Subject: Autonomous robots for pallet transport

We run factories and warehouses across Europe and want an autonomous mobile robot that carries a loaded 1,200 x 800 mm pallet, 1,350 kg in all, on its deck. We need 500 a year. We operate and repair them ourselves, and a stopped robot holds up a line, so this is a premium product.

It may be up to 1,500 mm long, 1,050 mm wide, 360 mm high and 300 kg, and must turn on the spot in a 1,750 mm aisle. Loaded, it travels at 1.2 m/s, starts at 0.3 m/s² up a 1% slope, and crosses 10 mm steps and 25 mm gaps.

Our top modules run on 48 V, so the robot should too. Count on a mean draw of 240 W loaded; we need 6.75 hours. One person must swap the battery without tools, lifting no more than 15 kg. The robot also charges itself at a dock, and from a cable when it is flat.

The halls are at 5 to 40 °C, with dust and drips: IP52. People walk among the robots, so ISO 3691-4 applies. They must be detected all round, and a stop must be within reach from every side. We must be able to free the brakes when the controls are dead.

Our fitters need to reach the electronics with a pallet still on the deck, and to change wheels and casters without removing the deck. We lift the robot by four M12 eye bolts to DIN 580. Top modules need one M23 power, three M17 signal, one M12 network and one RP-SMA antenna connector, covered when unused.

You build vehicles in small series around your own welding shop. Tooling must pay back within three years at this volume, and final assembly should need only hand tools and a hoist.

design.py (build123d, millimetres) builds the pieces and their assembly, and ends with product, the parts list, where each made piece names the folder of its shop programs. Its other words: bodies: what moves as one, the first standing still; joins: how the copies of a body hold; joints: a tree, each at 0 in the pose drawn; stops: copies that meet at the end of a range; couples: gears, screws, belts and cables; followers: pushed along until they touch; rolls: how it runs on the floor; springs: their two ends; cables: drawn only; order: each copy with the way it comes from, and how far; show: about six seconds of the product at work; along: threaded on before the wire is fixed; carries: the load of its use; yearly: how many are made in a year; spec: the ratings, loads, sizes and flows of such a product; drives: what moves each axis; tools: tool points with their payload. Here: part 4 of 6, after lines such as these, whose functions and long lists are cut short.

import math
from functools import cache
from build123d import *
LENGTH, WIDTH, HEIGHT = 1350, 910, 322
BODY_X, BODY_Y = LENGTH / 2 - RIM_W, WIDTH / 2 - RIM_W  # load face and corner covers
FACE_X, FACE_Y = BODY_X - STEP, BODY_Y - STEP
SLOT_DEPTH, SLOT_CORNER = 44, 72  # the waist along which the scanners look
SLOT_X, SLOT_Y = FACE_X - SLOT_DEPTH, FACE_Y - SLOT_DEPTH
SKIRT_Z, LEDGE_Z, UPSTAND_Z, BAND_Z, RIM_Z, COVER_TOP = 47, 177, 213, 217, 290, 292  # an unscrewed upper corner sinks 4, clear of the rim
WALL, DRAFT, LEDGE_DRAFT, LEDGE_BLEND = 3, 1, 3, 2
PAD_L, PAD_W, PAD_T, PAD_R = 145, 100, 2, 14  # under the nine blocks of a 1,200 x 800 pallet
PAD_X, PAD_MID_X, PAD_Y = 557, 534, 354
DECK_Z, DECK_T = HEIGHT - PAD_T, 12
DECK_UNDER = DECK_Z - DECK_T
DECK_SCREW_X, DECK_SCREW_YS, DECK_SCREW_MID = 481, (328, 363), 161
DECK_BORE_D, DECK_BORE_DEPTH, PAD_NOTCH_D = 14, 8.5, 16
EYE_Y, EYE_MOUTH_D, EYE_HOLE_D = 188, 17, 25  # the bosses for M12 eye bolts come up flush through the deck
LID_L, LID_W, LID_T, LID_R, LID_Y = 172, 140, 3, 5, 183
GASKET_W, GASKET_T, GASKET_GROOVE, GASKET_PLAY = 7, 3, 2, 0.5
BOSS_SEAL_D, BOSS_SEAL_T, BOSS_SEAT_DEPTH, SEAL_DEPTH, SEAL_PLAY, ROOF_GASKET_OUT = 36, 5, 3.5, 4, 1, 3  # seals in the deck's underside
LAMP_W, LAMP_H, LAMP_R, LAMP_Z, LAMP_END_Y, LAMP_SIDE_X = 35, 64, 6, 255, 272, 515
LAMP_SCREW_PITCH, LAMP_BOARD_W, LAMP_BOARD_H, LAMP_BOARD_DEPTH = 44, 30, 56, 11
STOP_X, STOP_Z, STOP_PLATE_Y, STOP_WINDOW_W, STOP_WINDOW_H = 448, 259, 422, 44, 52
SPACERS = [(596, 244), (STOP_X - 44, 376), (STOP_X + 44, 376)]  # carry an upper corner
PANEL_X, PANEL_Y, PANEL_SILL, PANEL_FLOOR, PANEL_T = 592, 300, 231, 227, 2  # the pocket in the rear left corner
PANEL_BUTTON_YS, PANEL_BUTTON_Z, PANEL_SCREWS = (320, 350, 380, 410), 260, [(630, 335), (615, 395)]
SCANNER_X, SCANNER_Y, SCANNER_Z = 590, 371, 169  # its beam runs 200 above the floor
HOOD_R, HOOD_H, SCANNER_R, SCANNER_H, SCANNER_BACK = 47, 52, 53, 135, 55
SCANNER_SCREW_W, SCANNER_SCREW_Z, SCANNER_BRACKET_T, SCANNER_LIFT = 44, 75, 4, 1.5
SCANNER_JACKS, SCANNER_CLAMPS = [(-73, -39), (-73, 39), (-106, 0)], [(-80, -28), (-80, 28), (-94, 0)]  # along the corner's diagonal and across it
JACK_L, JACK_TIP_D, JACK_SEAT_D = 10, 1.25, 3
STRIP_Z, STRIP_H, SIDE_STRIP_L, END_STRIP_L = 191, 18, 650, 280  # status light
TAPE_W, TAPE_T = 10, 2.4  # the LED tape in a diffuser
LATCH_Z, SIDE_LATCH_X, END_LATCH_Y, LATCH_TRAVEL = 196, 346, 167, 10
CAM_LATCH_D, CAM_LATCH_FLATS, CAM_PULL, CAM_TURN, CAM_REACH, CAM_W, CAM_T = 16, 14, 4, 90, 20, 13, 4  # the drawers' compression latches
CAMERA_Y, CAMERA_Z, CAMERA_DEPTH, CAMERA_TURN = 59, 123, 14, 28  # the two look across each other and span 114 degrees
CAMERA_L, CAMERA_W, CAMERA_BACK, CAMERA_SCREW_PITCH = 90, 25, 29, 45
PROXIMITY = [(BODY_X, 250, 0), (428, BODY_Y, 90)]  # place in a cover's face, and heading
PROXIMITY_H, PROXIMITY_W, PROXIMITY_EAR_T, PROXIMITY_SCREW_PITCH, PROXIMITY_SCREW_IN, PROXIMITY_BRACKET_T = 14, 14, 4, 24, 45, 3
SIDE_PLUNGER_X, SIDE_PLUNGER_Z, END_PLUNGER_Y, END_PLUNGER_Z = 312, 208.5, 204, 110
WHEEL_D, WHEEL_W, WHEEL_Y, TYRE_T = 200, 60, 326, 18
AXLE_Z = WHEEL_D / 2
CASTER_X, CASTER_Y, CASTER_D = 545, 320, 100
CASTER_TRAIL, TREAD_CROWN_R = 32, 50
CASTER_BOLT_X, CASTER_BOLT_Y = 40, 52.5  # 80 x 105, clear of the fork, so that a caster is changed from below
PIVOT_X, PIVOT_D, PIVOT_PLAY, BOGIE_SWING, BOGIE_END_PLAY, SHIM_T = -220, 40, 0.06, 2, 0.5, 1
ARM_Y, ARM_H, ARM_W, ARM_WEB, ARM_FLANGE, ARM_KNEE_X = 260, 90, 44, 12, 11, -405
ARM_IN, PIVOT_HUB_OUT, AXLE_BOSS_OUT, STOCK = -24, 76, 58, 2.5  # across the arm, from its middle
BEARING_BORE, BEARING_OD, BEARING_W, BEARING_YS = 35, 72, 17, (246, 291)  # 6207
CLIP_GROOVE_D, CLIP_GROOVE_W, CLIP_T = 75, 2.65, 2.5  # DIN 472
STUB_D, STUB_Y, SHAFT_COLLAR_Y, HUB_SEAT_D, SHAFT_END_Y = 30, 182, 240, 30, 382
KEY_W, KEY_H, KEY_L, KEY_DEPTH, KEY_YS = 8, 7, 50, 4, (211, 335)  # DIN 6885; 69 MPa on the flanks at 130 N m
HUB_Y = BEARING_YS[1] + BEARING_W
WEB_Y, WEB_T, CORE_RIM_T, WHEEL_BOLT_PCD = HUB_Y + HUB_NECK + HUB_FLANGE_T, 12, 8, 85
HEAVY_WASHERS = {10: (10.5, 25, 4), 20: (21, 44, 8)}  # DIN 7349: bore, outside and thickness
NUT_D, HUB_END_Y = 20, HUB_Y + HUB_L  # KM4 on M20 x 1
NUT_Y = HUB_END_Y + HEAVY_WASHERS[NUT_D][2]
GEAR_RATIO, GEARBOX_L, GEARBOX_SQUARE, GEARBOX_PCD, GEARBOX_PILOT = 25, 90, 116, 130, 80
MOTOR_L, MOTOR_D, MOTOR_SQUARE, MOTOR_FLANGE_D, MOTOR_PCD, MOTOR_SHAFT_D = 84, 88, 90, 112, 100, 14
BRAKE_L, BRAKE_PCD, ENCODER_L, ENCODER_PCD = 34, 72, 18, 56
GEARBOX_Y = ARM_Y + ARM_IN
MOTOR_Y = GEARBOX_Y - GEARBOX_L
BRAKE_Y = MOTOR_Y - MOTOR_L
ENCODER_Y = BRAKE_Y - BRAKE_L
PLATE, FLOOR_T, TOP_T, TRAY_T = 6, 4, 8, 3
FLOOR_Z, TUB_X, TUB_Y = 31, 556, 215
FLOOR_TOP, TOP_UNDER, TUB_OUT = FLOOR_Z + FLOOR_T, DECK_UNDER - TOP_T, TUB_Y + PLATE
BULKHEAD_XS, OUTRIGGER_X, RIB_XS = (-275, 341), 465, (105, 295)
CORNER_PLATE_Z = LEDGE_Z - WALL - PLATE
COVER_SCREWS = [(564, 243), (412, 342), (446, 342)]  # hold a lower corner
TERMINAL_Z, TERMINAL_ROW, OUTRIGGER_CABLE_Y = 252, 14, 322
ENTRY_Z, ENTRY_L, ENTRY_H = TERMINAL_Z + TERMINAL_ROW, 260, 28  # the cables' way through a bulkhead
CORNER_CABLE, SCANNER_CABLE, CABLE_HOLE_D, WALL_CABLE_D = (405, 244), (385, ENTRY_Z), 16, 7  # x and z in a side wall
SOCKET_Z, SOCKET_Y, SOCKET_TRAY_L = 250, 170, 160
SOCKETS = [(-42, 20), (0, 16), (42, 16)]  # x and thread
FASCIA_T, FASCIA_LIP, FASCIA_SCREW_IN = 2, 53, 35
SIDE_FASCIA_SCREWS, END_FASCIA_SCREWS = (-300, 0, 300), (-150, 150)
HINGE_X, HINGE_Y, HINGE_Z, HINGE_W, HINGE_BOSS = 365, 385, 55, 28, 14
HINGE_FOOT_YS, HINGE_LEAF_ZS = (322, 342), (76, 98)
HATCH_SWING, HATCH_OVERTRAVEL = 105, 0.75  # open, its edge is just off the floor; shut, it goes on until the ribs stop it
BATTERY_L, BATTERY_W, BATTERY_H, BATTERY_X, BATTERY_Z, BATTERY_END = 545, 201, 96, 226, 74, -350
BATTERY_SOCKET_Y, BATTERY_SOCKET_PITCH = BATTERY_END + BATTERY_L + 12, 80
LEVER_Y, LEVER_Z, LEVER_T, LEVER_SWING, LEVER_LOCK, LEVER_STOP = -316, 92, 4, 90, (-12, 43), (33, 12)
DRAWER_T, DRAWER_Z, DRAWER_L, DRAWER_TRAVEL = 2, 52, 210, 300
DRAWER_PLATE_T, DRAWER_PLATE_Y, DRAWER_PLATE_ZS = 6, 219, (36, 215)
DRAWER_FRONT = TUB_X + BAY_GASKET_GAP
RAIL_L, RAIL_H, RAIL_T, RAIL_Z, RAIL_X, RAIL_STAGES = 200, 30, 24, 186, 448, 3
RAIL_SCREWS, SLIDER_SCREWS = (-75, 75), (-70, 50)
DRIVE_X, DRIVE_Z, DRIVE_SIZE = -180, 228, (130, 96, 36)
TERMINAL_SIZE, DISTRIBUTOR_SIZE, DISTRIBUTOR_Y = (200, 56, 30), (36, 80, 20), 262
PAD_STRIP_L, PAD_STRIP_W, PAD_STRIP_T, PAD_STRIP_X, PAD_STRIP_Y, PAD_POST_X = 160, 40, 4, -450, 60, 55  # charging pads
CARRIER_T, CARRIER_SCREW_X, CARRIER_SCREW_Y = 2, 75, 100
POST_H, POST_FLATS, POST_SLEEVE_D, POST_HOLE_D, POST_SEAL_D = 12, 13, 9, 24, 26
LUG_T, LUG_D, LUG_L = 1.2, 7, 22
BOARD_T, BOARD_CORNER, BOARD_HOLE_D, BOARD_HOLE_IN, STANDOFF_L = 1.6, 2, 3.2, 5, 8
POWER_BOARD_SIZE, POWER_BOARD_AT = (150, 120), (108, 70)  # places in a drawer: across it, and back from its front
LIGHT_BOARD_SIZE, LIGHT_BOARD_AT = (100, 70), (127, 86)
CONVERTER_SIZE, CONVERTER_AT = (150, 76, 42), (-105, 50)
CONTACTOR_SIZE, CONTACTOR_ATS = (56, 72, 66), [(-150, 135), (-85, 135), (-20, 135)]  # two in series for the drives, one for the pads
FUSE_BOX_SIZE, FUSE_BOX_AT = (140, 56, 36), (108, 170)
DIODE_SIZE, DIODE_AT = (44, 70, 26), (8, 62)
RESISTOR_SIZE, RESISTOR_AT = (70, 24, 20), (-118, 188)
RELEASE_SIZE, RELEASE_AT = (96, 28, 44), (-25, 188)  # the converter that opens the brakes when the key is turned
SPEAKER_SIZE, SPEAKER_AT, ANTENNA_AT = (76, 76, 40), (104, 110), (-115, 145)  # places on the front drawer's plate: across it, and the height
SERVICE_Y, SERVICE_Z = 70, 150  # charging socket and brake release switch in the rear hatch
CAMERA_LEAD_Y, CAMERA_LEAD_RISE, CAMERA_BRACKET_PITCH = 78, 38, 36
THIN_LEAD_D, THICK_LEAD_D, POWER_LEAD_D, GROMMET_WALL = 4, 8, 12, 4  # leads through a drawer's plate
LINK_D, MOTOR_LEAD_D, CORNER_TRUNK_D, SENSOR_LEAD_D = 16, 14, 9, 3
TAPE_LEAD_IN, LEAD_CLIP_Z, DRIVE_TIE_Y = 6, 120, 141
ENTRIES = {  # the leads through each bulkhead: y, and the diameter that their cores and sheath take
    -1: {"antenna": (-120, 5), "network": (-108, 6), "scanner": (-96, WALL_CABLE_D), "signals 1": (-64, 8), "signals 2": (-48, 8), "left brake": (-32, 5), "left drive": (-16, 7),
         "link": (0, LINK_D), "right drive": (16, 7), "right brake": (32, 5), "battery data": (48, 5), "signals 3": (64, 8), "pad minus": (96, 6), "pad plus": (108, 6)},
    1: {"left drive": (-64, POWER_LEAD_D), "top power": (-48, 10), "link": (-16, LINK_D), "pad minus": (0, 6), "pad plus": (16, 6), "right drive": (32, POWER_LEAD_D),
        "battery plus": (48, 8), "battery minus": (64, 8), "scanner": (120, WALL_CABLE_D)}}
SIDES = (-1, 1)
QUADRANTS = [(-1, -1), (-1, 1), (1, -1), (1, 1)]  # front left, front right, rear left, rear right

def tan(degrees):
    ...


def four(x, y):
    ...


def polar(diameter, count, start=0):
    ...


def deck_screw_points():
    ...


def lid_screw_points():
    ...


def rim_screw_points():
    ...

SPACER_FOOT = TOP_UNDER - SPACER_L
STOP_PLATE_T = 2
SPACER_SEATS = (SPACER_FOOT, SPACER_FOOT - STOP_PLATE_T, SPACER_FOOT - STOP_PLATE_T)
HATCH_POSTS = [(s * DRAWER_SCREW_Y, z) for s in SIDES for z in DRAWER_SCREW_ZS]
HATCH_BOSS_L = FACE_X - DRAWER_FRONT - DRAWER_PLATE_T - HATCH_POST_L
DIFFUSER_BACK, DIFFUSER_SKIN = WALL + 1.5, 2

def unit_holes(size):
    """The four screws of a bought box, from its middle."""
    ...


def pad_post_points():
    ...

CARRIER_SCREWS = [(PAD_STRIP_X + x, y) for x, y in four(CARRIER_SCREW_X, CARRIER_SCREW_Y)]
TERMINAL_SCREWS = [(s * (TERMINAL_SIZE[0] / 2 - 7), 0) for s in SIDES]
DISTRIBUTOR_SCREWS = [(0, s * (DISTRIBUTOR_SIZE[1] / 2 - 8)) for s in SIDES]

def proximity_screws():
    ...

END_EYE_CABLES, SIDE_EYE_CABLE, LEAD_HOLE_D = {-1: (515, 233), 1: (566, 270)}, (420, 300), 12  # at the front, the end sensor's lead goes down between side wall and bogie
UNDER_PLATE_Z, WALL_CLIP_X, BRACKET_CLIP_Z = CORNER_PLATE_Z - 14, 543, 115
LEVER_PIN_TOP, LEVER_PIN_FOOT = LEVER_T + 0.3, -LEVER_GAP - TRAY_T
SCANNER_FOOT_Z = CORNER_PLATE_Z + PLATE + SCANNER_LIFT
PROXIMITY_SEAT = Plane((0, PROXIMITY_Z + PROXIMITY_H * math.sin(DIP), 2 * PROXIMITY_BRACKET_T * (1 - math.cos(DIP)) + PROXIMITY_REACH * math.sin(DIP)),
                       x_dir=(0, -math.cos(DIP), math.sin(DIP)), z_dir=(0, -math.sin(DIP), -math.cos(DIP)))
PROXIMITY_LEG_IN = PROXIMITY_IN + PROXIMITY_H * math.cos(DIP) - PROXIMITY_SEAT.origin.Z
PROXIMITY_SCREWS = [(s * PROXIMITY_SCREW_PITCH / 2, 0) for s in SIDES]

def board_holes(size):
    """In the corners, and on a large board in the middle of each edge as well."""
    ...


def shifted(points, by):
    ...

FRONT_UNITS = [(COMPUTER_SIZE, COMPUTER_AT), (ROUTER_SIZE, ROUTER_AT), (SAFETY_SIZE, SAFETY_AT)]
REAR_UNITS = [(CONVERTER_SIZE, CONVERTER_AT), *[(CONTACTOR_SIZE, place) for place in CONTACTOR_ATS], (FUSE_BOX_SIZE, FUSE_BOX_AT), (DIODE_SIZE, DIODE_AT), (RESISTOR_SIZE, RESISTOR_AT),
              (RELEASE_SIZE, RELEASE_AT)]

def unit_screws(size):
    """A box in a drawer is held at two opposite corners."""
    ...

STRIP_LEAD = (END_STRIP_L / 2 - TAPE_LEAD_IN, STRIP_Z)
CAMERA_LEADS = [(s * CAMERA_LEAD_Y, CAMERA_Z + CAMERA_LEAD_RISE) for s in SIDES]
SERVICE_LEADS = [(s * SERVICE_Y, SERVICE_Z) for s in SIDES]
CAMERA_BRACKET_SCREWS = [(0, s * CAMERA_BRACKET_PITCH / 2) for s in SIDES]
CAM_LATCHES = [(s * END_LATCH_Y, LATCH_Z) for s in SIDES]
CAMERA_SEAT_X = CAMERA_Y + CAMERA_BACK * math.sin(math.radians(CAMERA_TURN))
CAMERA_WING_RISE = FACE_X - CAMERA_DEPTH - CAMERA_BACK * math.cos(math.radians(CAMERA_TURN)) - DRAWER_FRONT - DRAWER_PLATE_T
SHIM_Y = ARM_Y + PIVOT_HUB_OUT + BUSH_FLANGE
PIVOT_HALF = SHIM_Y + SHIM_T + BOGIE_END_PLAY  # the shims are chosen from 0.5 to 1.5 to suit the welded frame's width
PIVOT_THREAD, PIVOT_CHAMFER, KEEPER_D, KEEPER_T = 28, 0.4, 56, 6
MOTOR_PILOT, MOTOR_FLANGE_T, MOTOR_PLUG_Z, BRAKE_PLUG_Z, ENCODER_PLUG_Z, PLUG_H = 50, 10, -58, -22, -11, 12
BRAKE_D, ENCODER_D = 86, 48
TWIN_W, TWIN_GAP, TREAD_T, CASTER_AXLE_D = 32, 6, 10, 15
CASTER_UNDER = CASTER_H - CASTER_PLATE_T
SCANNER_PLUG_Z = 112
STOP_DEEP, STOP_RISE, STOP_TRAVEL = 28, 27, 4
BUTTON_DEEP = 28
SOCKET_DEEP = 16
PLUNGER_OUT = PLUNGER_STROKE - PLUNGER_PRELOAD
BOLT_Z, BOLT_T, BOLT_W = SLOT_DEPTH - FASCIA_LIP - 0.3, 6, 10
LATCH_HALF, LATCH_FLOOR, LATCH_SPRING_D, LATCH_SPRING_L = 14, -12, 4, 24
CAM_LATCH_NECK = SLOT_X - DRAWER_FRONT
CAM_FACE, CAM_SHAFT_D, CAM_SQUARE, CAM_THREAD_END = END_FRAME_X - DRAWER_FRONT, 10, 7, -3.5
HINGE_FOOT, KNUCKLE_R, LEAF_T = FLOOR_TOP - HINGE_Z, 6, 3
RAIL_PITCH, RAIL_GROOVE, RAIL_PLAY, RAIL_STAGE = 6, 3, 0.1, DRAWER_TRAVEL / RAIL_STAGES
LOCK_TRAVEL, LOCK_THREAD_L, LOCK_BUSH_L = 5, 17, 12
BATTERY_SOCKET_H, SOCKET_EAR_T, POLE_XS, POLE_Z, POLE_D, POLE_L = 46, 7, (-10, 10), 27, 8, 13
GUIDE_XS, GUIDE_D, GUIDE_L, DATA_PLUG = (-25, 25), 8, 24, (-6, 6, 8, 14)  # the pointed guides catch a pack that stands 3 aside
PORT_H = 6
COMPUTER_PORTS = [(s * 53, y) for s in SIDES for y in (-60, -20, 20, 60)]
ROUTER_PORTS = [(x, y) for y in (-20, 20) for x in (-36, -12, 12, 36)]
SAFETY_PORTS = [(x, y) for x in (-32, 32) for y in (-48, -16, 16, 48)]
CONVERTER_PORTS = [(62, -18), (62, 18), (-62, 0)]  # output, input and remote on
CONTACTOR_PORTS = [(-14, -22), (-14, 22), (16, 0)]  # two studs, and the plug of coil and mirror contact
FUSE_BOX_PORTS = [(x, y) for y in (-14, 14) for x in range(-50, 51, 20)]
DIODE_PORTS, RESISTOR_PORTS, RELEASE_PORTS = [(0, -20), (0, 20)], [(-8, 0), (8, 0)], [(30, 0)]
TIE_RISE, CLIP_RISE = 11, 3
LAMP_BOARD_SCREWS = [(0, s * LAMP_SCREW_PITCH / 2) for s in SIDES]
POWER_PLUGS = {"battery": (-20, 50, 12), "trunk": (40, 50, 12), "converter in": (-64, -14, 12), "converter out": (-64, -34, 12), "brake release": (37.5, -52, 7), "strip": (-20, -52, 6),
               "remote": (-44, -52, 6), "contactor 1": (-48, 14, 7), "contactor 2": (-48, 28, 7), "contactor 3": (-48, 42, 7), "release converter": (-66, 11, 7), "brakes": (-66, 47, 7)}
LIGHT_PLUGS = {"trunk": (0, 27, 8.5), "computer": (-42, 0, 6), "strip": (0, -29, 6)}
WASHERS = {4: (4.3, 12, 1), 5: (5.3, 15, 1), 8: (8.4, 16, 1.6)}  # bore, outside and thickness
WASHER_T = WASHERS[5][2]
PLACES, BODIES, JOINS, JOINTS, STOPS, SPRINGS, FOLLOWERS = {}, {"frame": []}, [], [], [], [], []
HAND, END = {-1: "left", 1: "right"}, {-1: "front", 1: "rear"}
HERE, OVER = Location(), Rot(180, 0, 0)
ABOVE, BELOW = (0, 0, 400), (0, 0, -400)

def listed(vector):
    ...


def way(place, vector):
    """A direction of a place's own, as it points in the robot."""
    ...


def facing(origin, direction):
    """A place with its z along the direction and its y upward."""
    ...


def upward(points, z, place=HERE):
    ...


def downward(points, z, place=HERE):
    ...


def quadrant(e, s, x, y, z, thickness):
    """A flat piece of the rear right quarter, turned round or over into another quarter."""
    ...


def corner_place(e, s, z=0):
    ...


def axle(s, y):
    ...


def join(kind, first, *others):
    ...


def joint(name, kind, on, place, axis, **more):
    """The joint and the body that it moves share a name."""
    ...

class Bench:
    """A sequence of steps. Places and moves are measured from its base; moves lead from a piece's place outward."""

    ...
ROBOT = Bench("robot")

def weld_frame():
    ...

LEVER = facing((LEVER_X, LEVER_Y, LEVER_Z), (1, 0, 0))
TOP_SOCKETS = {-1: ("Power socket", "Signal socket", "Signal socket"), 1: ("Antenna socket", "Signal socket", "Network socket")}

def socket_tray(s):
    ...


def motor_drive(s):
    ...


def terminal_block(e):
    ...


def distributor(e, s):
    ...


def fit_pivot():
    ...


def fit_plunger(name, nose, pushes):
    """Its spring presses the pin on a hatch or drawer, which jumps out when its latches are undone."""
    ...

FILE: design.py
def equip_frame():
    pads, under = Bench("charging pads"), FLOOR_Z - CARRIER_T
    pads.put("Pad carrier", Pos(PAD_STRIP_X, 0, under))
    pads.fasten("Charging pad", downward([(PAD_STRIP_X, s * PAD_STRIP_Y) for s in SIDES], under))
    pads.fasten("Post sleeve", upward(pad_post_points(), under))
    pads.fasten("Terminal post", upward(pad_post_points(), FLOOR_Z))
    pads.fasten("Countersunk screw M4x12", downward(pad_post_points(), under - PAD_STRIP_T))
    ROBOT.mount(pads, BELOW)
    ROBOT.fasten("Post seal", upward(pad_post_points(), FLOOR_Z), 400)
    for name, rise in (("Cable lug", 0), ("Button screw M4x6, nylon patch", LUG_T)):
        ROBOT.fasten(name, upward(pad_post_points()[2:], FLOOR_Z + POST_H + rise), 400)
    ROBOT.fasten("Button screw M4x6, nylon patch", downward(CARRIER_SCREWS, under))
    for s in SIDES:
        for name, (x, thread) in zip(TOP_SOCKETS[s], SOCKETS):
            ROBOT.fasten(name, upward([(x, SOCKET_Y - LID_Y)], TRAY_T, socket_tray(s)), 200)
            ROBOT.fasten(f"Panel nut M{thread}", downward([(x, SOCKET_Y - LID_Y)], 0, socket_tray(s)), 100, (0, s * 300, 0))
        join("glue", f"Socket tray-{1 + (s > 0)}", ROBOT.put("Cable tie", Pos(0, s * DRIVE_TIE_Y, SOCKET_Z - TRAY_T) * OVER, (0, 0, -30), (0, -s * 100, 0), ABOVE))
        ROBOT.put("Motor drive", motor_drive(s), (0, -s * (TUB_Y - 21), 0), (-DRIVE_X, 0, 0), ABOVE)
        ROBOT.fasten("Button screw M5x12", downward(unit_holes(DRIVE_SIZE), -PLATE, motor_drive(s)), 250)
    for e in SIDES:
        ROBOT.put(f"{END[e].title()} cable entry", Plane.YZ.offset(BULKHEAD_XS[e > 0] - PLATE / 2).location, (e * 60, 0, 0), ABOVE)
        ROBOT.put("Terminal strip", terminal_block(e), (-e * 40, 0, 0), ABOVE)
        ROBOT.fasten("Button screw M5x35, nylon patch", upward(TERMINAL_SCREWS, TERMINAL_SIZE[2], terminal_block(e)), 60, ABOVE)
    for e, s in QUADRANTS:
        for name, (x, z) in (("Trunk grommet", CORNER_CABLE), ("Wall grommet" if e * s > 0 else "Blind grommet", SCANNER_CABLE)):
            ROBOT.fasten(name, [facing((e * x, s * TUB_Y, z), (0, s, 0))], 250)
        fit_plunger(f"{HAND[s]} hatch plunger {1 + (e > 0)}", facing((e * SIDE_PLUNGER_X, s * (SLOT_Y - WALL - PLUNGER_OUT), SIDE_PLUNGER_Z), (0, s, 0)), f"Side hatch-{1 + (s > 0)}")
        fit_plunger(f"{END[e]} drawer plunger {1 + (s > 0)}", facing((e * (DRAWER_FRONT - PLUNGER_OUT), s * END_PLUNGER_Y, END_PLUNGER_Z), (e, 0, 0)), f"{END[e].title()} drawer plate-1")
        ROBOT.put("Outrigger trim", facing((e * OUTRIGGER_X - s * PLATE / 2, s * TUB_OUT, 0), (s, 0, 0)), (e * 200, 0, 0))
        ROBOT.fasten("Plate grommet", upward([(e * x, s * y) for x, y in (END_EYE_CABLES[e], SIDE_EYE_CABLE)], CORNER_PLATE_Z), 20, (0, s * 250, 0))
        if e < 0:
            join("glue", f"Side wall-{1 + (s > 0)}", *ROBOT.fasten("Cable clip", [facing((-WALL_CLIP_X, s * TUB_OUT, UNDER_PLATE_Z), (0, s, 0))], 250))
        ROBOT.put("Distributor", distributor(e, s), (-e * 20, 0, 0), (0, s * 250, 0))
        ROBOT.fasten("Button screw M5x12", downward(DISTRIBUTOR_SCREWS, -PLATE, distributor(e, s)), 200)


def fit_caster(bench, e, s):
    name, foot = f"{END[e]} {HAND[s]} caster", bench.base.inverse() * Pos(e * CASTER_X, s * CASTER_Y, 0)
    hub = foot * Pos(CASTER_TRAIL, 0, CASTER_D / 2)
    parts = [bench.copy("Caster plate", foot), bench.copy("Caster fork", foot, name)]
    joint(name, "hinge", bench.body, bench.base * foot * Pos(0, 0, CASTER_UNDER), (0, 0, 1))
    for k, side in enumerate(SIDES, 1):  # each twin turns by itself
        twin, wheel = f"{name} wheel {k}", hub * facing((0, side * (TWIN_W + TWIN_GAP) / 2, 0), (0, side, 0))
        parts += [bench.copy("Caster wheel", wheel, twin), bench.copy("Caster tread", wheel, twin)]
        joint(twin, "hinge", name, bench.base * wheel, (0, -1, 0))
        ROLLING.append([twin, parts[-1]])
    bench.step(parts, way(foot, BELOW))
    bench.fasten("Cap screw M8x20, thread lock", downward(four(CASTER_BOLT_X, CASTER_BOLT_Y), CASTER_UNDER, foot), 200)


ROLLING, COUPLES, DRIVES = [], [], []
WHEEL_TORQUE, WHEEL_PEAK, WHEEL_SPEED = 56, 130, 690  # N m at 2.4 and 5.5 from the motor; 1.2 m/s


def fit_bogie(s):
    body, wheel, rotor = (f"{HAND[s]} {part}" for part in ("bogie", "drive wheel", "rotor"))
    out, inward, level = (0, 0, 250), (0, 0, -250), lambda y: Pos(0, 0, y)
    pivot = facing((PIVOT_X, 0, AXLE_Z), (0, s, 0))
    joint(body, "hinge", "frame", pivot * level(ARM_Y), (0, 1, 0), range=[-BOGIE_SWING, BOGIE_SWING], holds_by="load")  # the floor sets its angle
    joint(wheel, "hinge", body, axle(s, WHEEL_Y), (0, -1, 0))
    joint(rotor, "hinge", body, axle(s, MOTOR_Y), (0, -1, 0))
    bogie, spindle = Bench(body, axle(s, 0), body), Bench(wheel + " shaft", axle(s, 0), wheel)
    to_pivot = bogie.base.inverse() * pivot
    arm = bogie.put(f"{HAND[s].title()} bogie arm", bogie.base.inverse() * facing((0, s * ARM_Y, AXLE_Z), (0, -1, 0)))
    join("press", arm, bogie.put("Pivot bush", to_pivot * level(GEARBOX_Y), inward), bogie.put("Pivot bush", to_pivot * level(ARM_Y + PIVOT_HUB_OUT) * OVER, out))
    STOPS.extend({"joint": body, "at": sign * BOGIE_SWING, "between": [arm, f"Stop buffer-{2 + sign + (s > 0)}"]} for sign in SIDES)

    shaft = spindle.put("Drive shaft", level(STUB_Y))
    for y in BEARING_YS:
        join("press", shaft, spindle.unit([("Bearing inner ring", wheel), ("Bearing outer ring", body)], level(y), out)[0])
        if y == BEARING_YS[0]:
            spindle.put("Inner spacer", level(y + BEARING_W), out)
            spindle.put("Outer spacer", level(y + BEARING_W), out, body=body)
    for d, y in zip((STUB_D, HUB_SEAT_D), KEY_YS):
        spindle.put("Parallel key", Plane((d / 2 - KEY_DEPTH, 0, y), x_dir=(0, 0, 1), z_dir=(1, 0, 0)).location, (60, 0, 0))
    bogie.mount(spindle, inward)
    join("snap", arm, bogie.put("Circlip", level(BEARING_YS[0] - CLIP_T), inward))
    join("press", arm, bogie.put("Shaft seal", level(ARM_Y + AXLE_BOSS_OUT) * OVER, out))
    for name, y in (("Wheel hub", HUB_Y), ("Heavy washer M20", HUB_END_Y), ("Lock washer", NUT_Y), ("Locknut", NUT_Y + 1)):
        bogie.put(name, level(y), out, body=wheel)

    _, carrier, sun = bogie.unit([("Gearbox housing", body), ("Gearbox output", wheel), ("Gearbox input", rotor)], level(GEARBOX_Y), inward)
    bogie.fasten("Cap screw M8x20, thread lock", downward(polar(GEARBOX_PCD, 4, 45), GEARBOX_Y - 8), 150)
    motor = bogie.unit([("Motor housing", body), ("Motor stator", body), ("Motor rotor", rotor)], level(MOTOR_Y), inward)
    bogie.fasten("Cap screw M5x12, thread lock", downward(polar(MOTOR_PCD, 4, 45), MOTOR_Y - MOTOR_FLANGE_T + 4), 150)
    bogie.unit([("Brake", body), ("Brake disc", rotor)], level(BRAKE_Y), inward)
    bogie.fasten("Cap screw M4x40", downward(polar(BRAKE_PCD, 3, 30), ENCODER_Y), 100)
    bogie.unit([("Encoder", body), ("Encoder disc", rotor)], level(ENCODER_Y), inward)
    bogie.fasten("Cap screw M3x8, thread lock", downward(polar(ENCODER_PCD, 2), ENCODER_Y - 2))
    COUPLES.append({"follows": rotor, "drive": wheel, "ratio": GEAR_RATIO, "between": [sun, carrier], "unit": True})
    DRIVES.append({"joint": wheel, "by": motor[1:], "rated": WHEEL_TORQUE, "peak": WHEEL_PEAK, "speed": WHEEL_SPEED, "brake": True})
    fit_caster(bogie, -1, s)

    ROBOT.mount(bogie, (0, s * 450, 0))
    for name, y in (("Shim ring", SHIM_Y), ("Keeper", PIVOT_HALF), ("Hexagon bolt M10x30, thread lock", PIVOT_HALF + KEEPER_T)):
        ROBOT.fasten(name, [pivot * level(y)], 100)
    tyred = Bench(wheel, axle(s, WHEEL_Y - WHEEL_W / 2), wheel)
    core, tyre = tyred.put("Wheel core"), tyred.put("Tyre", HERE, out)
    join("glue", core, tyre)  # the tread is cast on the primed core
    ROLLING.insert(0, [wheel, tyre])
    ROBOT.mount(tyred, (0, s * 250, 0))
    for name, under in (("Heavy washer M10", 0), ("Hexagon bolt M10x30, thread lock", HEAVY_WASHERS[10][2])):  # 75 N m gives 45 kN, 80% of proof, and 115 MPa on the core
        ROBOT.fasten(name, upward(polar(WHEEL_BOLT_PCD, 4, 45), WEB_Y + WEB_T + under, axle(s, 0)), 100, body=wheel)
    fit_caster(ROBOT, 1, s)


BATTERY_SOCKET, SOCKET_EARS = Pos(BATTERY_X, BATTERY_SOCKET_Y, BATTERY_Z), [(s * BATTERY_SOCKET_PITCH / 2, 0) for s in SIDES]


def fit_battery():
    ROBOT.step([ROBOT.copy("Battery socket", BATTERY_SOCKET)] + [ROBOT.copy("Battery contact", BATTERY_SOCKET * Pos(x, 0, 0)) for x in POLE_XS], (0, 300, 0))
    ROBOT.fasten("Button screw M4x12, nylon patch", upward(SOCKET_EARS, SOCKET_EAR_T, BATTERY_SOCKET), 120, (30, -100, 0), ABOVE)
    pack = Pos(BATTERY_X, BATTERY_END, BATTERY_Z)
    battery = ROBOT.put("Battery", pack, (0, -700, 0), body="battery")
    arm = Bench("battery lever", LEVER, "battery lever")
    lever = arm.put("Battery lever")
    arm.fasten("Distance bush", [Pos(*LEVER_LOCK, LEVER_T)])
    pin = arm.unit([("Lock pin body", "battery lever"), ("Lock pin", "lock pin")], Pos(*LEVER_LOCK, LEVER_T + LOCK_BUSH_L), (0, 0, 60))[1]
    ROBOT.mount(arm, (20, 0, 0), (0, -200, 0))
    ROBOT.fasten("Washer M5", [LEVER * Pos(0, 0, LEVER_PIN_TOP)])
    ROBOT.fasten("Button screw M5x8, thread lock", [LEVER * Pos(0, 0, LEVER_PIN_TOP + WASHER_T)])
    opened = {**unlatched("left hatch"), "left hatch": HATCH_SWING}
    joint("battery lever", "hinge", "frame", LEVER, (1, 0, 0), range=[0, LEVER_SWING], holds_by=[pin, "Battery tray-1"], after={**opened, "lock pin": LOCK_TRAVEL})
    joint("lock pin", "slide", "battery lever", LEVER * Pos(*LEVER_LOCK, LEVER_T), (1, 0, 0), range=[0, LOCK_TRAVEL])
    joint("battery", "slide", "frame", pack, (0, -1, 0), range=[0, BATTERY_L], comes_out=True, after={**opened, "lock pin": LOCK_TRAVEL, "battery lever": LEVER_SWING})
    STOPS.append({"joint": "battery lever", "at": LEVER_SWING, "between": [lever, "Stop pin-1"]})
    FOLLOWERS.append({"joint": "battery", "between": [battery, lever], "pushed": True})


def latches(body):
    return [f"{body} latch {k}" for k in (1, 2)]


def unlatched(body):
    """A side hatch's bolts are drawn."""
    return dict.fromkeys(latches(body), LATCH_TRAVEL)


def undone(body):
    """A drawer's cams are let go and turned aside."""
    return {f"{latch}.{move}": value for latch in latches(body) for move, value in (("slide", CAM_PULL), ("turn", -CAM_TURN))}


LIGHT_TAPE, BEHIND = Pos(0, STRIP_Z, -SLOT_DEPTH - DIFFUSER_SKIN), (0, 0, -100)


def dress_hatch(name, place, body, kind):
    """A hatch with its status light."""
    door = Bench(body + " cover", place, body)
    cover, diffuser = door.put(name), door.put(f"{kind} diffuser", Pos(0, STRIP_Z, -SLOT_DEPTH), BEHIND)
    join("glue", diffuser, cover, door.put(f"{kind} light tape", LIGHT_TAPE, BEHIND))
    return door


def fit_latches(door):
    """A side hatch's latches; gives the copy of a bolt."""
    place, body = door.base, door.body
    for s, latch in zip(SIDES, latches(body)):
        seat = Pos(s * SIDE_LATCH_X, LATCH_Z, -SLOT_DEPTH)
        lock, foot = Bench(latch, place * seat, body), Location((0, LATCH_FLOOR, BOLT_Z - BOLT_T / 2), (-90, 0, 0))
        lock.put("Latch")  # it comes with its bolt and spring fitted
        spring, bolt = lock.put("Latch spring", foot, (0, 60, 0)), lock.put("Latch bolt", HERE, (0, 60, 0), body=latch)
        SPRINGS.append({"copy": spring, **{end: [on, listed((lock.base * foot * Pos(0, 0, z)).position)] for end, on, z in (("from", body, 0), ("to", latch, LATCH_SPRING_L))}})
        door.mount(lock, BEHIND)
        door.fasten("Latch bezel", [seat], 100)
        joint(latch, "slide", body, place * seat * Pos(0, 0, BOLT_Z), (0, 0, -1), range=[0, LATCH_TRAVEL])  # the push button draws the bolt
    return bolt


def drawer_place(e):
    return Location((e * DRAWER_FRONT, 0, DRAWER_Z), e * 90)


def end_hatch_place(e):
    return facing((e * FACE_X, 0, 0), (e, 0, 0))


def rail_place(e, s):
    return Plane((e * RAIL_X, s * TUB_Y, RAIL_Z), x_dir=(e, 0, 0), z_dir=(0, -s, 0)).location


def plate_place(e):
    return facing((e * DRAWER_FRONT, 0, 0), (e, 0, 0))


CAMERA_BRACKET, SPEAKER, ANTENNA = Pos(0, CAMERA_Z, DRAWER_PLATE_T), Pos(*SPEAKER_AT) * OVER, Pos(*ANTENNA_AT, DRAWER_PLATE_T)


def camera_place(s):
    return CAMERA_BRACKET * Pos(s * CAMERA_SEAT_X, 0, CAMERA_WING_RISE) * Rot(0, -s * CAMERA_TURN, 0)


def dress_plate(e, body):
    """The plate that shuts a bay, with its gasket and with what must look or sound out of it."""
    face = Bench(body + " plate", plate_place(e), body)
    plate = face.put(face.name.capitalize())
    for at, latch in zip(CAM_LATCHES, latches(body)):
        face.unit([("Compression latch", body), ("Latch spindle", latch)], Pos(*at), (0, 0, 60))
        face.fasten("Panel nut M16", downward([at], 0))
        joint(latch, "turn-slide", body, face.base * Pos(*at), (-e, 0, 0), range={"slide": [0, CAM_PULL], "turn": [-CAM_TURN, 0]})
    if e < 0:
        screws = shifted(CAMERA_BRACKET_SCREWS, (0, CAMERA_Z))
        join("press", plate, *face.fasten("Clinch nut M4", downward(screws, 0)))
    join("glue", plate, face.put("Bay gasket", HERE, (0, 0, -60)))
    face.fasten("Thin lead grommet", upward([STRIP_LEAD] + (CAMERA_LEADS if e < 0 else []), 0))
    if e > 0:
        for name, at in zip(("Power lead grommet", "Thick lead grommet"), SERVICE_LEADS):
            face.fasten(name, upward([at], 0))
        return face
    face.fasten("Speaker", [SPEAKER], 100)
    face.fasten("Button screw M4x12, nylon patch", downward(unit_screws(SPEAKER_SIZE), -DRAWER_PLATE_T, SPEAKER))
    face.fasten("Antenna", [ANTENNA])
    face.fasten("Panel nut M16", downward([ANTENNA_AT], 0))
    eyes = Bench("cameras", face.base, body)
    eyes.put("Camera bracket", CAMERA_BRACKET)
    for s in SIDES:
        eyes.unit([("Camera", body), ("Camera window", body)], camera_place(s), way(camera_place(s), (0, 0, 60)))
        eyes.fasten("Cap screw M3x8, thread lock", downward([(0, k * CAMERA_SCREW_PITCH / 2) for k in SIDES], -DRAWER_T, camera_place(s)))
    face.mount(eyes, (0, 0, 100))
    face.fasten("Button screw M4x12, nylon patch", upward(screws, DRAWER_PLATE_T + DRAWER_T), 200)
    return face


MIDDLE_RAILS = ("Outer middle rail", "Inner middle rail")


def drawer_stages(e):
    return [f"{END[e]} rail {k}" for k in range(1, RAIL_STAGES)] + [f"{END[e]} drawer"]


def fit_drawer(e, names, units, board, board_size, board_at):
    *middles, body = stages = drawer_stages(e)
    for s in SIDES:
        rail = rail_place(e, s)
        members = [ROBOT.copy("Rail", rail)] + [ROBOT.copy(MIDDLE_RAILS[k], rail * Pos(0, 0, k * RAIL_PITCH), name) for k, name in enumerate(middles)] + [ROBOT.copy("Slider", rail, body)]
        ROBOT.step(members, (0, -s * 60, 0), (e * 450, 0, 0))
        for name, under in (("Washer M4", 0), ("Button screw M4x12, nylon patch", WASHERS[4][2])):
            ROBOT.fasten(name, downward([(x, 0) for x in RAIL_SCREWS], -PLATE - under, rail), 250)
    bench = Bench(body, drawer_place(e), body)
    tray = bench.put(body.capitalize())
    posts = shifted(board_holes(board_size), board_at)
    join("press", tray, *bench.fasten("Standoff M3x8", upward(posts, 0), -60))
    bench.mount(dress_plate(e, body), (0, -200, 0))
    door = dress_hatch(f"{END[e].title()} hatch", end_hatch_place(e), body, "End")
    join("press", f"{END[e].title()} hatch-1", *door.fasten("Insert M4x8", downward(HATCH_POSTS, -HATCH_BOSS_L)))
    door.fasten("Hatch post", downward(HATCH_POSTS, -HATCH_BOSS_L), 100)
    if e > 0:
        for at, name in zip(SERVICE_LEADS, ("Charging socket", "Brake release switch")):
            door.fasten(name, [Pos(*at)])
            door.fasten("Panel nut M22", downward([at], -WALL), 100)
    bench.mount(door, (0, -200, 0))
    bench.fasten("Button screw M4x16, nylon patch", [facing((x, DRAWER_T, z - DRAWER_Z), (0, 1, 0)) for x, z in HATCH_POSTS])
    bench.fasten("Latch bezel", upward(CAM_LATCHES, CAM_LATCH_NECK, bench.base.inverse() * plate_place(e)), 100)
    under_latch = (0, 0, 15), (0, 25, 0), ABOVE
    bench.put(board, Pos(*board_at, STANDOFF_L), *under_latch)
    bench.fasten("Cap screw M3x8, thread lock", upward(posts, STANDOFF_L + BOARD_T), 200)
    for name, (size, place) in zip(names, units):
        bench.put(name, Pos(*place, DRAWER_T), *(under_latch if name == "Converter" else [ABOVE]))
        bench.fasten("Button screw M4x8, nylon patch", downward(shifted(unit_screws(size), place), 0))
    ROBOT.mount(bench, (e * 450, 0, 0))
    for s in SIDES:
        ROBOT.fasten("Button screw M4x6, nylon patch", upward([(x, 0) for x in SLIDER_SCREWS], RAIL_T + DRAWER_T, rail_place(e, s)), 100, body=body)
    for at, latch in zip(CAM_LATCHES, latches(body)):  # each holds 75 N of gasket and plunger
        seat = plate_place(e) * Pos(*at)
        to_window = (-e * 80, 0, 0), way(seat, (-at[0] / 4, 0, 0)), ABOVE
        cam = ROBOT.put("Latch cam", seat, *to_window, body=latch)
        for name, under in (("Washer M4", 0), ("Button screw M4x8, nylon patch", WASHERS[4][2])):
            ROBOT.put(name, seat * Pos(0, 0, CAM_FACE - CAM_T - under) * OVER, *to_window, body=latch)
    for k, (on, name) in enumerate(zip(["frame"] + middles, stages)):  # drawn right out, all but the last 25 mm of the tray stands before the rim
        joint(name, "slide", on, Pos(e * RAIL_X, 0, RAIL_Z), (e, 0, 0), range=[0, RAIL_STAGE], after={**undone(body), **dict.fromkeys(stages[k + 1:], RAIL_STAGE)},
              holds_by=[cam, f"End frame-{1 + (e > 0)}"])


def lamp_places(e, s):
    """The lenses lean with the cover's wall."""
    inset, down = (COVER_TOP - LAMP_Z) * tan(DRAFT), -tan(DRAFT)
    return [facing((e * (BODY_X - inset), s * LAMP_END_Y, LAMP_Z), (e, 0, down)), facing((e * LAMP_SIDE_X, s * (BODY_Y - inset), LAMP_Z), (0, s, down))]


def stop_button(e, s):
    return facing((e * STOP_X, s * STOP_PLATE_Y, STOP_Z), (0, s, 0))


def proximity_places(e, s):
    headings = [Vector(e * math.cos(math.radians(turn)), s * math.sin(math.radians(turn))) for _, _, turn in PROXIMITY]
    return [facing(Vector(e * x, s * y) - out * PROXIMITY_LEG_IN, -out) for (x, y, _), out in zip(PROXIMITY, headings)]


def scanner_place(e):
    return Location((e * SCANNER_X, e * SCANNER_Y, SCANNER_Z), 45 if e > 0 else 225)


def panel_button(y):
    return facing((PANEL_X, -y, PANEL_BUTTON_Z), (1, 0, 0))


LAMP_BOARD = Pos(0, 0, -LAMP_BOARD_DEPTH - BOARD_T)


def fit_corner(e, s):
    name, scanner, panel = f"{END[e]} {HAND[s]}", e * s > 0, e > s
    turn = lambda points: [(e * x, s * y) for x, y in points]
    ROBOT.put("Lower scanner cover" if scanner else "Lower corner cover", corner_place(e, s), (e * 4.5, 0, 0), (0, s * 28, 0), (e * 250, s * 250, 0))
    ROBOT.fasten("Button screw M5x10, nylon patch", upward(turn(COVER_SCREWS), LEDGE_Z), 200)
    for k, place in enumerate(proximity_places(e, s), 1):
        eye = Bench(f"{name} proximity sensor {k}", place)
        bracket = eye.put("Proximity bracket")
        if e < 0 and k == 1:
            join("glue", bracket, *eye.fasten("Cable clip", [Location((0, BRACKET_CLIP_Z, PROXIMITY_BRACKET_T), 90)]))
        eye.fasten("Proximity sensor", [PROXIMITY_SEAT.location])
        eye.fasten("Button screw M4x8, nylon patch", upward(PROXIMITY_SCREWS, PROXIMITY_EAR_T, PROXIMITY_SEAT.location))
        ROBOT.mount(eye, BELOW)
    ROBOT.fasten("Button screw M4x8, nylon patch", downward(turn(proximity_screws()), CORNER_PLATE_Z - PROXIMITY_BRACKET_T), 200)

    upper = Bench(name + " upper corner")
    cover = upper.put("Upper scanner cover" if scanner else "Upper panel cover" if panel else "Upper corner cover", corner_place(e, s))
    for k, place in enumerate(lamp_places(e, s), 1):
        lamp = Bench(f"{name} lamp {k}", place)
        join("glue", cover, lamp.put("Signal lens"))
        lamp.put("Lamp board", LAMP_BOARD, (0, 0, -60))
        lamp.fasten("Tapping screw 2.9x9.5", downward(LAMP_BOARD_SCREWS, 0, LAMP_BOARD))
        upper.mount(lamp, way(place, (0, 0, -15)), ABOVE)
    upper.put("Stop plate", Location((e * STOP_X, s * STOP_PLATE_Y, SPACER_SEATS[1]), 0 if s > 0 else 180), ABOVE)
    upper.unit([("Stop button", "frame"), ("Stop button head", name + " stop button")], stop_button(e, s), (0, s * 100, 0))
    upper.fasten("Panel nut M16", downward([(0, 0)], -STOP_PLATE_T, stop_button(e, s)), 100)
    joint(name + " stop button", "slide", "frame", stop_button(e, s), (0, -s, 0), range=[0, STOP_TRAVEL])  # it stays in until a twist frees it
    upper.fasten("Spacer M4x75", upward(turn(SPACERS), SPACER_FOOT), 150)
    upper.fasten("Button screw M4x12", [Pos(x, y, seat - WALL) * OVER for (x, y), seat in zip(turn(SPACERS), SPACER_SEATS)])
    if panel:
        desk = Bench("control panel")
        desk.put("Control panel", corner_place(e, s, PANEL_FLOOR))
        for y, part in zip(PANEL_BUTTON_YS, ("Mode key switch", "Panel button", "Panel button", "Power button")):
            desk.fasten(part, [panel_button(y)], 100)
            desk.fasten("Panel nut M19", downward([(0, 0)], -PANEL_T, panel_button(y)))
        upper.mount(desk, ABOVE)
        upper.fasten("Tapping screw 2.9x9.5", upward(turn(PANEL_SCREWS), PANEL_FLOOR + PANEL_T), 150)
    ROBOT.mount(upper, (e * 250, s * 250, 0))
    ROBOT.fasten("Countersunk screw M4x16", upward(turn(SPACERS), DECK_UNDER))
    if scanner:
        head, foot = Bench(name + " scanner", scanner_place(e)), SCANNER_FOOT_Z - SCANNER_Z
        head.put("Scanner bracket", Pos(-SCANNER_BACK, 0, foot))
        head.fasten("Jack screw M5x10, nylon patch", upward(SCANNER_JACKS, foot - SCANNER_LIFT - (JACK_SEAT_D - JACK_TIP_D) / 2 + JACK_L), 150)  # an eighth of a turn is 0.2 degrees
        head.unit([("Safety laser scanner", "frame"), ("Scanner window", "frame")], HERE, (150, 0, 0))
        head.fasten("Cap screw M5x12, thread lock", [facing((-SCANNER_BACK - SCANNER_BRACKET_T, k * SCANNER_SCREW_W / 2, SCANNER_SCREW_Z), (-1, 0, 0)) for k in SIDES])
        ROBOT.mount(head, ABOVE)
        for name, under in (("Washer M5", 0), ("Button screw M5x12, nylon patch", WASHER_T)):
            ROBOT.fasten(name, upward(SCANNER_CLAMPS, foot + SCANNER_BRACKET_T + under, head.base), 150)


def side_hatch_place(s):
    return facing((0, s * FACE_Y, 0), (0, s, 0))


SIDE_LEAD_X = SIDE_STRIP_L / 2 - TAPE_LEAD_IN


def fit_side_hatch(s):
    body = f"{HAND[s]} hatch"
    door, hatch = dress_hatch("Side hatch", side_hatch_place(s), body, "Side"), f"Side hatch-{1 + (s > 0)}"
    bolt = fit_latches(door)
    join("glue", hatch, door.put("Cable clip", Location((s * SIDE_LEAD_X, LEAD_CLIP_Z, -WALL), 90) * OVER, (0, 0, -100)))
    for k in SIDES:
        foot, leaf = door.unit([("Hinge foot", "frame"), ("Hinge leaf", body)], Plane((k * HINGE_X, HINGE_Z, HINGE_Y - FACE_Y), x_dir=(0, 0, 1), z_dir=(-1, 0, 0)).location, (0, 0, -100))
        door.fasten("Tapping screw 4.2x13", downward([(k * HINGE_X, z) for z in HINGE_LEAF_ZS], -HINGE_BOSS - LEAF_T), 100)
    ROBOT.mount(door, (0, s * 200, 0))
    ROBOT.fasten("Button screw M5x12", downward([(k * HINGE_X, s * y) for k in SIDES for y in HINGE_FOOT_YS], FLOOR_Z))
    joint(body, "hinge", "frame", Pos(0, s * HINGE_Y, HINGE_Z), (-s, 0, 0), range=[-HATCH_OVERTRAVEL, HATCH_SWING], after=unlatched(body), holds_by=[bolt, f"Side fascia-{1 + (s > 0)}"])
    STOPS.append({"joint": body, "at": HATCH_SWING, "between": [leaf, foot]})
    STOPS.append({"joint": body, "at": -HATCH_OVERTRAVEL, "between": [hatch, f"Rib-{3 + 2 * s}"]})


def fit_fascia(name, out, reach, screws):
    band = Bench(f"{name.lower()} {len(PLACES.get(name, [])) + 1}", facing(Vector(out) * reach + Vector(0, 0, BAND_Z), -Vector(out)))
    nuts = [Plane((x, TOP_UNDER - BAND_Z - FASCIA_T, FASCIA_SCREW_IN), z_dir=(0, -1, 0)).location for x in screws]
    join("press", band.put(name), *band.fasten("Clinch nut M4", nuts, 20))
    ROBOT.mount(band, Vector(out) * 200)
    ROBOT.fasten("Countersunk screw M4x12", [band.base * nut * Pos(0, 0, -FASCIA_T - TOP_T) * OVER for nut in nuts])

def fit_deck():
    top = Bench("deck")
    deck = top.put("Deck", Pos(0, 0, DECK_UNDER))
    pads = top.fasten("Pad", upward([(0, 0)] + [p for s in SIDES for p in ((s * PAD_MID_X, 0), (0, s * PAD_Y))], DECK_Z))
    join("glue", deck, *pads, *[top.put("Corner pad", quadrant(e, s, PAD_X, PAD_Y, DECK_Z, PAD_T), ABOVE) for e, s in QUADRANTS])
    for e, s in QUADRANTS:
        top.put("Corner rim" if e * s > 0 else "Mirrored corner rim", corner_place(e, s, RIM_Z), BELOW)
    for s in SIDES:
        top.put("Side rim", Location((0, s * FACE_Y, RIM_Z), 90 - s * 90), BELOW)
        top.put("End rim", Location((s * FACE_X, 0, RIM_Z), -s * 90), BELOW)
    top.fasten("Button screw M4x10, nylon patch", downward(rim_screw_points(), DECK_UNDER - WALL))
    join("glue", deck, *[top.put(f"{END[e].title()} roof gasket", Pos(0, 0, DECK_UNDER + SEAL_DEPTH), BELOW) for e in SIDES])
    ROBOT.fasten("Boss seal", upward(four(DECK_SCREW_X, EYE_Y), DECK_UNDER))
    ROBOT.mount(top, ABOVE)
    ROBOT.fasten("Cap screw M8x12, thread lock", upward(deck_screw_points(), DECK_Z - DECK_BORE_DEPTH))  # 15 N m
    lids = [(0, s * LID_Y) for s in SIDES]
    ROBOT.fasten("Lid gasket", upward(lids, HEIGHT - LID_T - GASKET_GROOVE))
    ROBOT.fasten("Lid", upward(lids, HEIGHT - LID_T))
    ROBOT.fasten("Countersunk screw M3x8", upward(lid_screw_points(), HEIGHT))


weld_frame()
fit_pivot()
equip_frame()
for side in SIDES:
    fit_bogie(side)
fit_battery()
fit_drawer(-1, ("Computer", "Router", "Safety controller"), FRONT_UNITS, "Light board", LIGHT_BOARD_SIZE, LIGHT_BOARD_AT)
fit_drawer(1, ("Converter", "Contactor", "Contactor", "Contactor", "Fuse box", "Charging diode", "Precharge resistor", "Release converter"), REAR_UNITS, "Power board", POWER_BOARD_SIZE, POWER_BOARD_AT)
for end, side in QUADRANTS:
    fit_corner(end, side)
for side in SIDES:
    fit_side_hatch(side)
    fit_fascia("Side fascia", (0, side, 0), FACE_Y, SIDE_FASCIA_SCREWS)
    fit_fascia("End fascia", (side, 0, 0), FACE_X, END_FASCIA_SCREWS)
fit_deck()


# ---------------------------------------------------------------- Cables

CABLES = []
POWER, SUPPLY, SIGNAL = "orange rubber", "black rubber", "grey rubber"
CABLE_BEND = 3.2  # radius, in diameters


def plug(body, place, x=0, y=0, z=0, out=(0, 0, 1)):
    """Where a lead ends, and the way that it leaves."""
    return body, (place * Pos(x, y, z)).position, way(place, out)


def cable(d, finish, start, *turns, end, reach=None):
    """From plug to plug round the turns. A turn is a point, in which None keeps a coordinate, or the body that carries the turns after it."""
    radius, body, corners = CABLE_BEND * d, start[0], [start[:2]]
    for turn in turns:
        if isinstance(turn, str):
            body = turn
        else:
            corners.append((body, Vector(*[old if new is None else new for old, new in zip(corners[-1][1], turn)])))
    corners += [(end[0], end[1] + end[2] * (reach or radius + 2)), end[:2]]
    through = [(*start[:2], start[2])]
    for (_, before), (body, point), (_, after) in zip(corners, corners[1:], corners[2:]):
        into, onward = (point - before).normalized(), (after - point).normalized()
        cut = radius * tan(into.get_angle(onward) / 2)
        if cut > 0.2:
            through += [(body, point - into * cut, into), (body, point + onward * cut, onward)]
    through.append((*end[:2], -end[2]))
    CABLES.append({"d": d, "finish": finish, "through": [[body, listed(point), listed(heading)] for body, point, heading in through]})


def terminal(e, y, row=1):
    """The upper row takes the frame's leads, and the lower row the drawer's."""
    return plug("frame", terminal_block(e), -e * y, row * TERMINAL_ROW, TERMINAL_SIZE[2] + PORT_H)


def drive_plug(s, x, z):
    return plug("frame", motor_drive(s), s * x, z, DRIVE_SIZE[2] + PORT_H)


def corner_plug(e, s, y, z):
    return plug("frame", distributor(e, s), -e * s * y, z, DISTRIBUTOR_SIZE[2] + PORT_H)


def unit_plugs(e, size, place, ports):
    return [plug(f"{END[e]} drawer", drawer_place(e) * Pos(*place, DRAWER_T), *port, size[2] + PORT_H) for port in ports]


def board_plug(e, name):
    plugs, place = (POWER_PLUGS, POWER_BOARD_AT) if e > 0 else (LIGHT_PLUGS, LIGHT_BOARD_AT)
    return plug(f"{END[e]} drawer", drawer_place(e) * Pos(*place, STANDOFF_L + BOARD_T), *plugs[name])


def tape_plug(body, hatch, x):
    return plug(body, hatch * LIGHT_TAPE, x, 0, -TAPE_T, (0, 0, -1))


def socket_plug(x, s):
    return plug("frame", Pos(x, s * SOCKET_Y, SOCKET_Z - SOCKET_DEEP), out=(0, 0, -1))


def lane(e, name):
    return ENTRIES[e][name][0]


def lead(e, name, finish, *turns, end, reach=None):
    """From a terminal strip straight through its hole in the bulkhead."""
    cable(ENTRIES[e][name][1], finish, terminal(e, lane(e, name)), *turns, end=end, reach=reach)


def arch(d, finish, start, end, level, *turns):
    """Between two plugs that look upward."""
    cable(d, finish, start, (None, None, level), *turns, end=end, reach=level - end[1].Z)


def trunk(d, finish, start, turn_x, end, level, y=None):
    """A loop from a terminal strip back into the bay and on to the drawer; it rolls out under the strip when the drawer is drawn."""
    cable(d, finish, start, (turn_x, None, None), (None, end[1].Y if y is None else y, level), end=end, reach=level - end[1].Z)


def wire_middle(s):
    hand, bogie = HAND[s], f"{HAND[s]} bogie"
    gland = lambda y, top: plug(bogie, axle(s, y), 0, top + PLUG_H, 0, (0, 1, 0))
    motor, brake, encoder = gland(MOTOR_Y + MOTOR_PLUG_Z, MOTOR_D / 2), gland(BRAKE_Y + BRAKE_PLUG_Z, BRAKE_D / 2), gland(ENCODER_Y + ENCODER_PLUG_Z, ENCODER_D / 2)
    lead(-1, f"{hand} drive", SIGNAL, (DRIVE_X - 48, None, None), (None, None, 200), end=drive_plug(s, -48, -28), reach=40)
    lead(1, f"{hand} drive", POWER, (300, None, None), (180, s * DRIVE_TIE_Y, SOCKET_Z - TRAY_T - TIE_RISE), (-50, None, None), (-110, s * 105, 240), (DRIVE_X - 48, None, DRIVE_Z), end=drive_plug(s, -48, 0), reach=34)
    lead(-1, f"{hand} brake", SUPPLY, (-200, None, None), (-160, brake[1].Y, 205), end=brake, reach=50)
    cable(MOTOR_LEAD_D, POWER, drive_plug(s, 48, -28), (None, motor[1].Y, None), (-66, None, 210), end=motor, reach=44)
    cable(6, SIGNAL, drive_plug(s, 48, 0), (None, encoder[1].Y, None), end=encoder, reach=DRIVE_Z - encoder[1].Z)


def wire_sockets():
    for e, name, finish, x, s, turn_x, level in ((-1, "signals 1", SIGNAL, -42, -1, -92, 182), (-1, "signals 2", SIGNAL, 0, -1, -76, 172), (-1, "signals 3", SIGNAL, 0, 1, -76, 172), (1, "top power", SUPPLY, 42, -1, 96, 182)):
        end = socket_plug(x, s)
        lead(e, name, finish, (turn_x, None, None), (None, None, level), (None, s * 120, None), end=end, reach=end[1].Z - level)


def wire_supply():
    plus, minus = (plug("frame", BATTERY_SOCKET, x, -3, BATTERY_SOCKET_H) for x in POLE_XS)
    lead(1, "battery plus", POWER, (305, None, None), end=plus, reach=ENTRY_Z - plus[1].Z)
    lead(1, "battery minus", SUPPLY, (312, None, None), end=minus, reach=ENTRY_Z - minus[1].Z)
    data = plug("frame", BATTERY_SOCKET, GUIDE_XS[0], -3, BATTERY_SOCKET_H)
    lead(-1, "battery data", SIGNAL, (-190, None, None), (-150, None, 246), (70, None, None), (130, 80, 195), end=data, reach=195 - data[1].Z)
    lead(-1, "link", SUPPLY, (-100, None, None), (100, lane(1, "link"), None), end=terminal(1, lane(1, "link")))
    for s, name in zip(SIDES, ("pad minus", "pad plus")):
        post = plug("frame", Pos(PAD_STRIP_X + PAD_POST_X + LUG_L, s * PAD_STRIP_Y, FLOOR_Z + POST_H + LUG_T - LUG_D / 2), out=(1, 0, 0))
        cable(6, POWER, post, (-340, None, None), (-305, lane(-1, name) - 40 * (s < 0), None), (None, lane(-1, name), 130), (None, None, ENTRY_Z), (-60 + 10 * s, None, None), (140 + 10 * s, lane(1, name), None),
              end=terminal(1, lane(1, name)))


def wire_rear():
    first, second, charge = (unit_plugs(1, CONTACTOR_SIZE, place, CONTACTOR_PORTS) for place in CONTACTOR_ATS)
    fuses, diode = unit_plugs(1, FUSE_BOX_SIZE, FUSE_BOX_AT, FUSE_BOX_PORTS), unit_plugs(1, DIODE_SIZE, DIODE_AT, DIODE_PORTS)
    for name, end in zip(("left drive", "top power", "pad minus", "right drive", "battery plus", "battery minus"), fuses[6:]):
        y, d = ENTRIES[1][name]
        cable(d, POWER, terminal(1, y, -1), (355 if name == "top power" else 351, None, None), (351, end[1].Y - 25, 165), end=end, reach=45)
    cable(11, SUPPLY, terminal(1, lane(1, "link"), -1), (385, None, None), (None, 20, 182), (None, 148, None), end=board_plug(1, "trunk"), reach=70)
    trunk(6, POWER, terminal(1, lane(1, "pad plus"), -1), 362, charge[1], 148, -12)
    arch(8, POWER, fuses[0], first[1], 158, (382, 10, None), (None, -120, None))
    arch(8, POWER, first[0], second[0], 156)
    arch(8, POWER, second[1], fuses[1], 170, (424, -50, None), (None, 30, None))
    arch(6, POWER, charge[0], fuses[2], 158, (430, 84, None))
    arch(POWER_LEAD_D, POWER, diode[1], fuses[4], 135, (494, 122, None))
    arch(7, POWER, fuses[3], board_plug(1, "battery"), 120)
    for start, (body, stud, up) in zip(unit_plugs(1, RESISTOR_SIZE, RESISTOR_AT, RESISTOR_PORTS), second):
        arch(3, POWER, start, (body, stud + Vector(0, -6, 0), up), 140)
    for k, (contactor, level, *turns) in enumerate(((first, 149), (second, 144), (charge, 144, (431, 50, None))), 1):
        arch(4, SUPPLY, board_plug(1, f"contactor {k}"), contactor[2], level, *turns)
    converter = unit_plugs(1, CONVERTER_SIZE, CONVERTER_AT, CONVERTER_PORTS)
    for name, end, d, x in zip(("converter out", "converter in", "remote"), converter, (7, 6, 3), (532, 500, 548)):
        arch(d, SUPPLY, board_plug(1, name), end, 126, (x, 0, None))
    inlet, switch = (plug("rear drawer", end_hatch_place(1), *at, -BUTTON_DEEP, (0, 0, -1)) for at in SERVICE_LEADS)
    cable(POWER_LEAD_D, POWER, inlet, (diode[0][1].X, None, None), end=diode[0], reach=SERVICE_Z - diode[0][1].Z)
    cable(THICK_LEAD_D, SUPPLY, switch, (530, None, None), end=board_plug(1, "brake release"), reach=60)
    arch(6, SUPPLY, board_plug(1, "release converter"), *unit_plugs(1, RELEASE_SIZE, RELEASE_AT, RELEASE_PORTS), 128)
    trunk(6, SUPPLY, terminal(1, 80, -1), 372, board_plug(1, "brakes"), 196)


def wire_front():
    computer, router, safety = (unit_plugs(-1, *unit, ports) for unit, ports in zip(FRONT_UNITS, (COMPUTER_PORTS, ROUTER_PORTS, SAFETY_PORTS)))
    trunk(9, SIGNAL, terminal(-1, 32, -1), -316, safety[3], 180)
    trunk(9, SIGNAL, terminal(-1, -32, -1), -316, safety[7], 180)
    trunk(9, SUPPLY, terminal(-1, 64, -1), -330, computer[7], 170)
    trunk(8, SUPPLY, terminal(-1, -80, -1), -325, board_plug(-1, "trunk"), 150)
    trunk(5, SUPPLY, terminal(-1, -64, -1), -345, router[0], 125, -72)
    for name, end, x, turn_x, level in (("network", router[5], 42, 80, 180), ("antenna", router[6], -42, 64, 192)):
        y, d = ENTRIES[-1][name]
        cable(d, SIGNAL, socket_plug(x, 1), (None, None, level), (turn_x, 120, None), (None, y, None), (None, None, ENTRY_Z), (-495, None, None), (None, end[1].Y, 178), end=end, reach=178 - end[1].Z)
    for e, end in zip(SIDES, (router[7], router[4])):
        x, z = SCANNER_CABLE
        start = plug("frame", scanner_place(e), -SCANNER_BACK - 16, -9, SCANNER_PLUG_Z, (-1, 0, 0))
        inside = [(None, -180, None), (None, end[1].Y, 224)] if e < 0 else [(None, lane(1, "scanner"), None), (325, None, None), (290, None, 284), (-200, lane(-1, "scanner"), None), (-245, None, ENTRY_Z)]
        cable(WALL_CABLE_D, SIGNAL, start, (*(start[1] + start[2] * 20),), (e * 482, e * 314, z), (e * x, None, None), *inside, (-495, None, None), (None, end[1].Y, 178), end=end, reach=178 - end[1].Z)
    arch(5, SIGNAL, computer[6], router[1], 160)
    arch(5, SIGNAL, computer[5], safety[0], 172)
    arch(4, SIGNAL, computer[2], board_plug(-1, "computer"), 185)
    cable(4, SIGNAL, computer[0], (None, None, 135), (-504, 40, None), (None, -58, None), end=plug("front drawer", plate_place(-1) * SPEAKER, z=SPEAKER_SIZE[2] + PORT_H), reach=19)
    cable(5, SIGNAL, plug("front drawer", plate_place(-1) * ANTENNA, z=-SOCKET_DEEP, out=(0, 0, -1)), (-460, None, None), (None, 60, 195), (None, -45, None), (None, -78, 138), end=router[2], reach=46)
    for s, start in zip(SIDES, (computer[1], computer[4])):
        eye = plug("front drawer", plate_place(-1) * camera_place(-s), 0, CAMERA_LEAD_RISE, 0, (0, 0, -1))
        cable(THIN_LEAD_D, SIGNAL, start, (None, None, eye[1].Z), (-535, s * CAMERA_LEAD_Y, None), end=eye, reach=(CAMERA_LEAD_Y - CAMERA_SEAT_X) / math.sin(math.radians(CAMERA_TURN)))
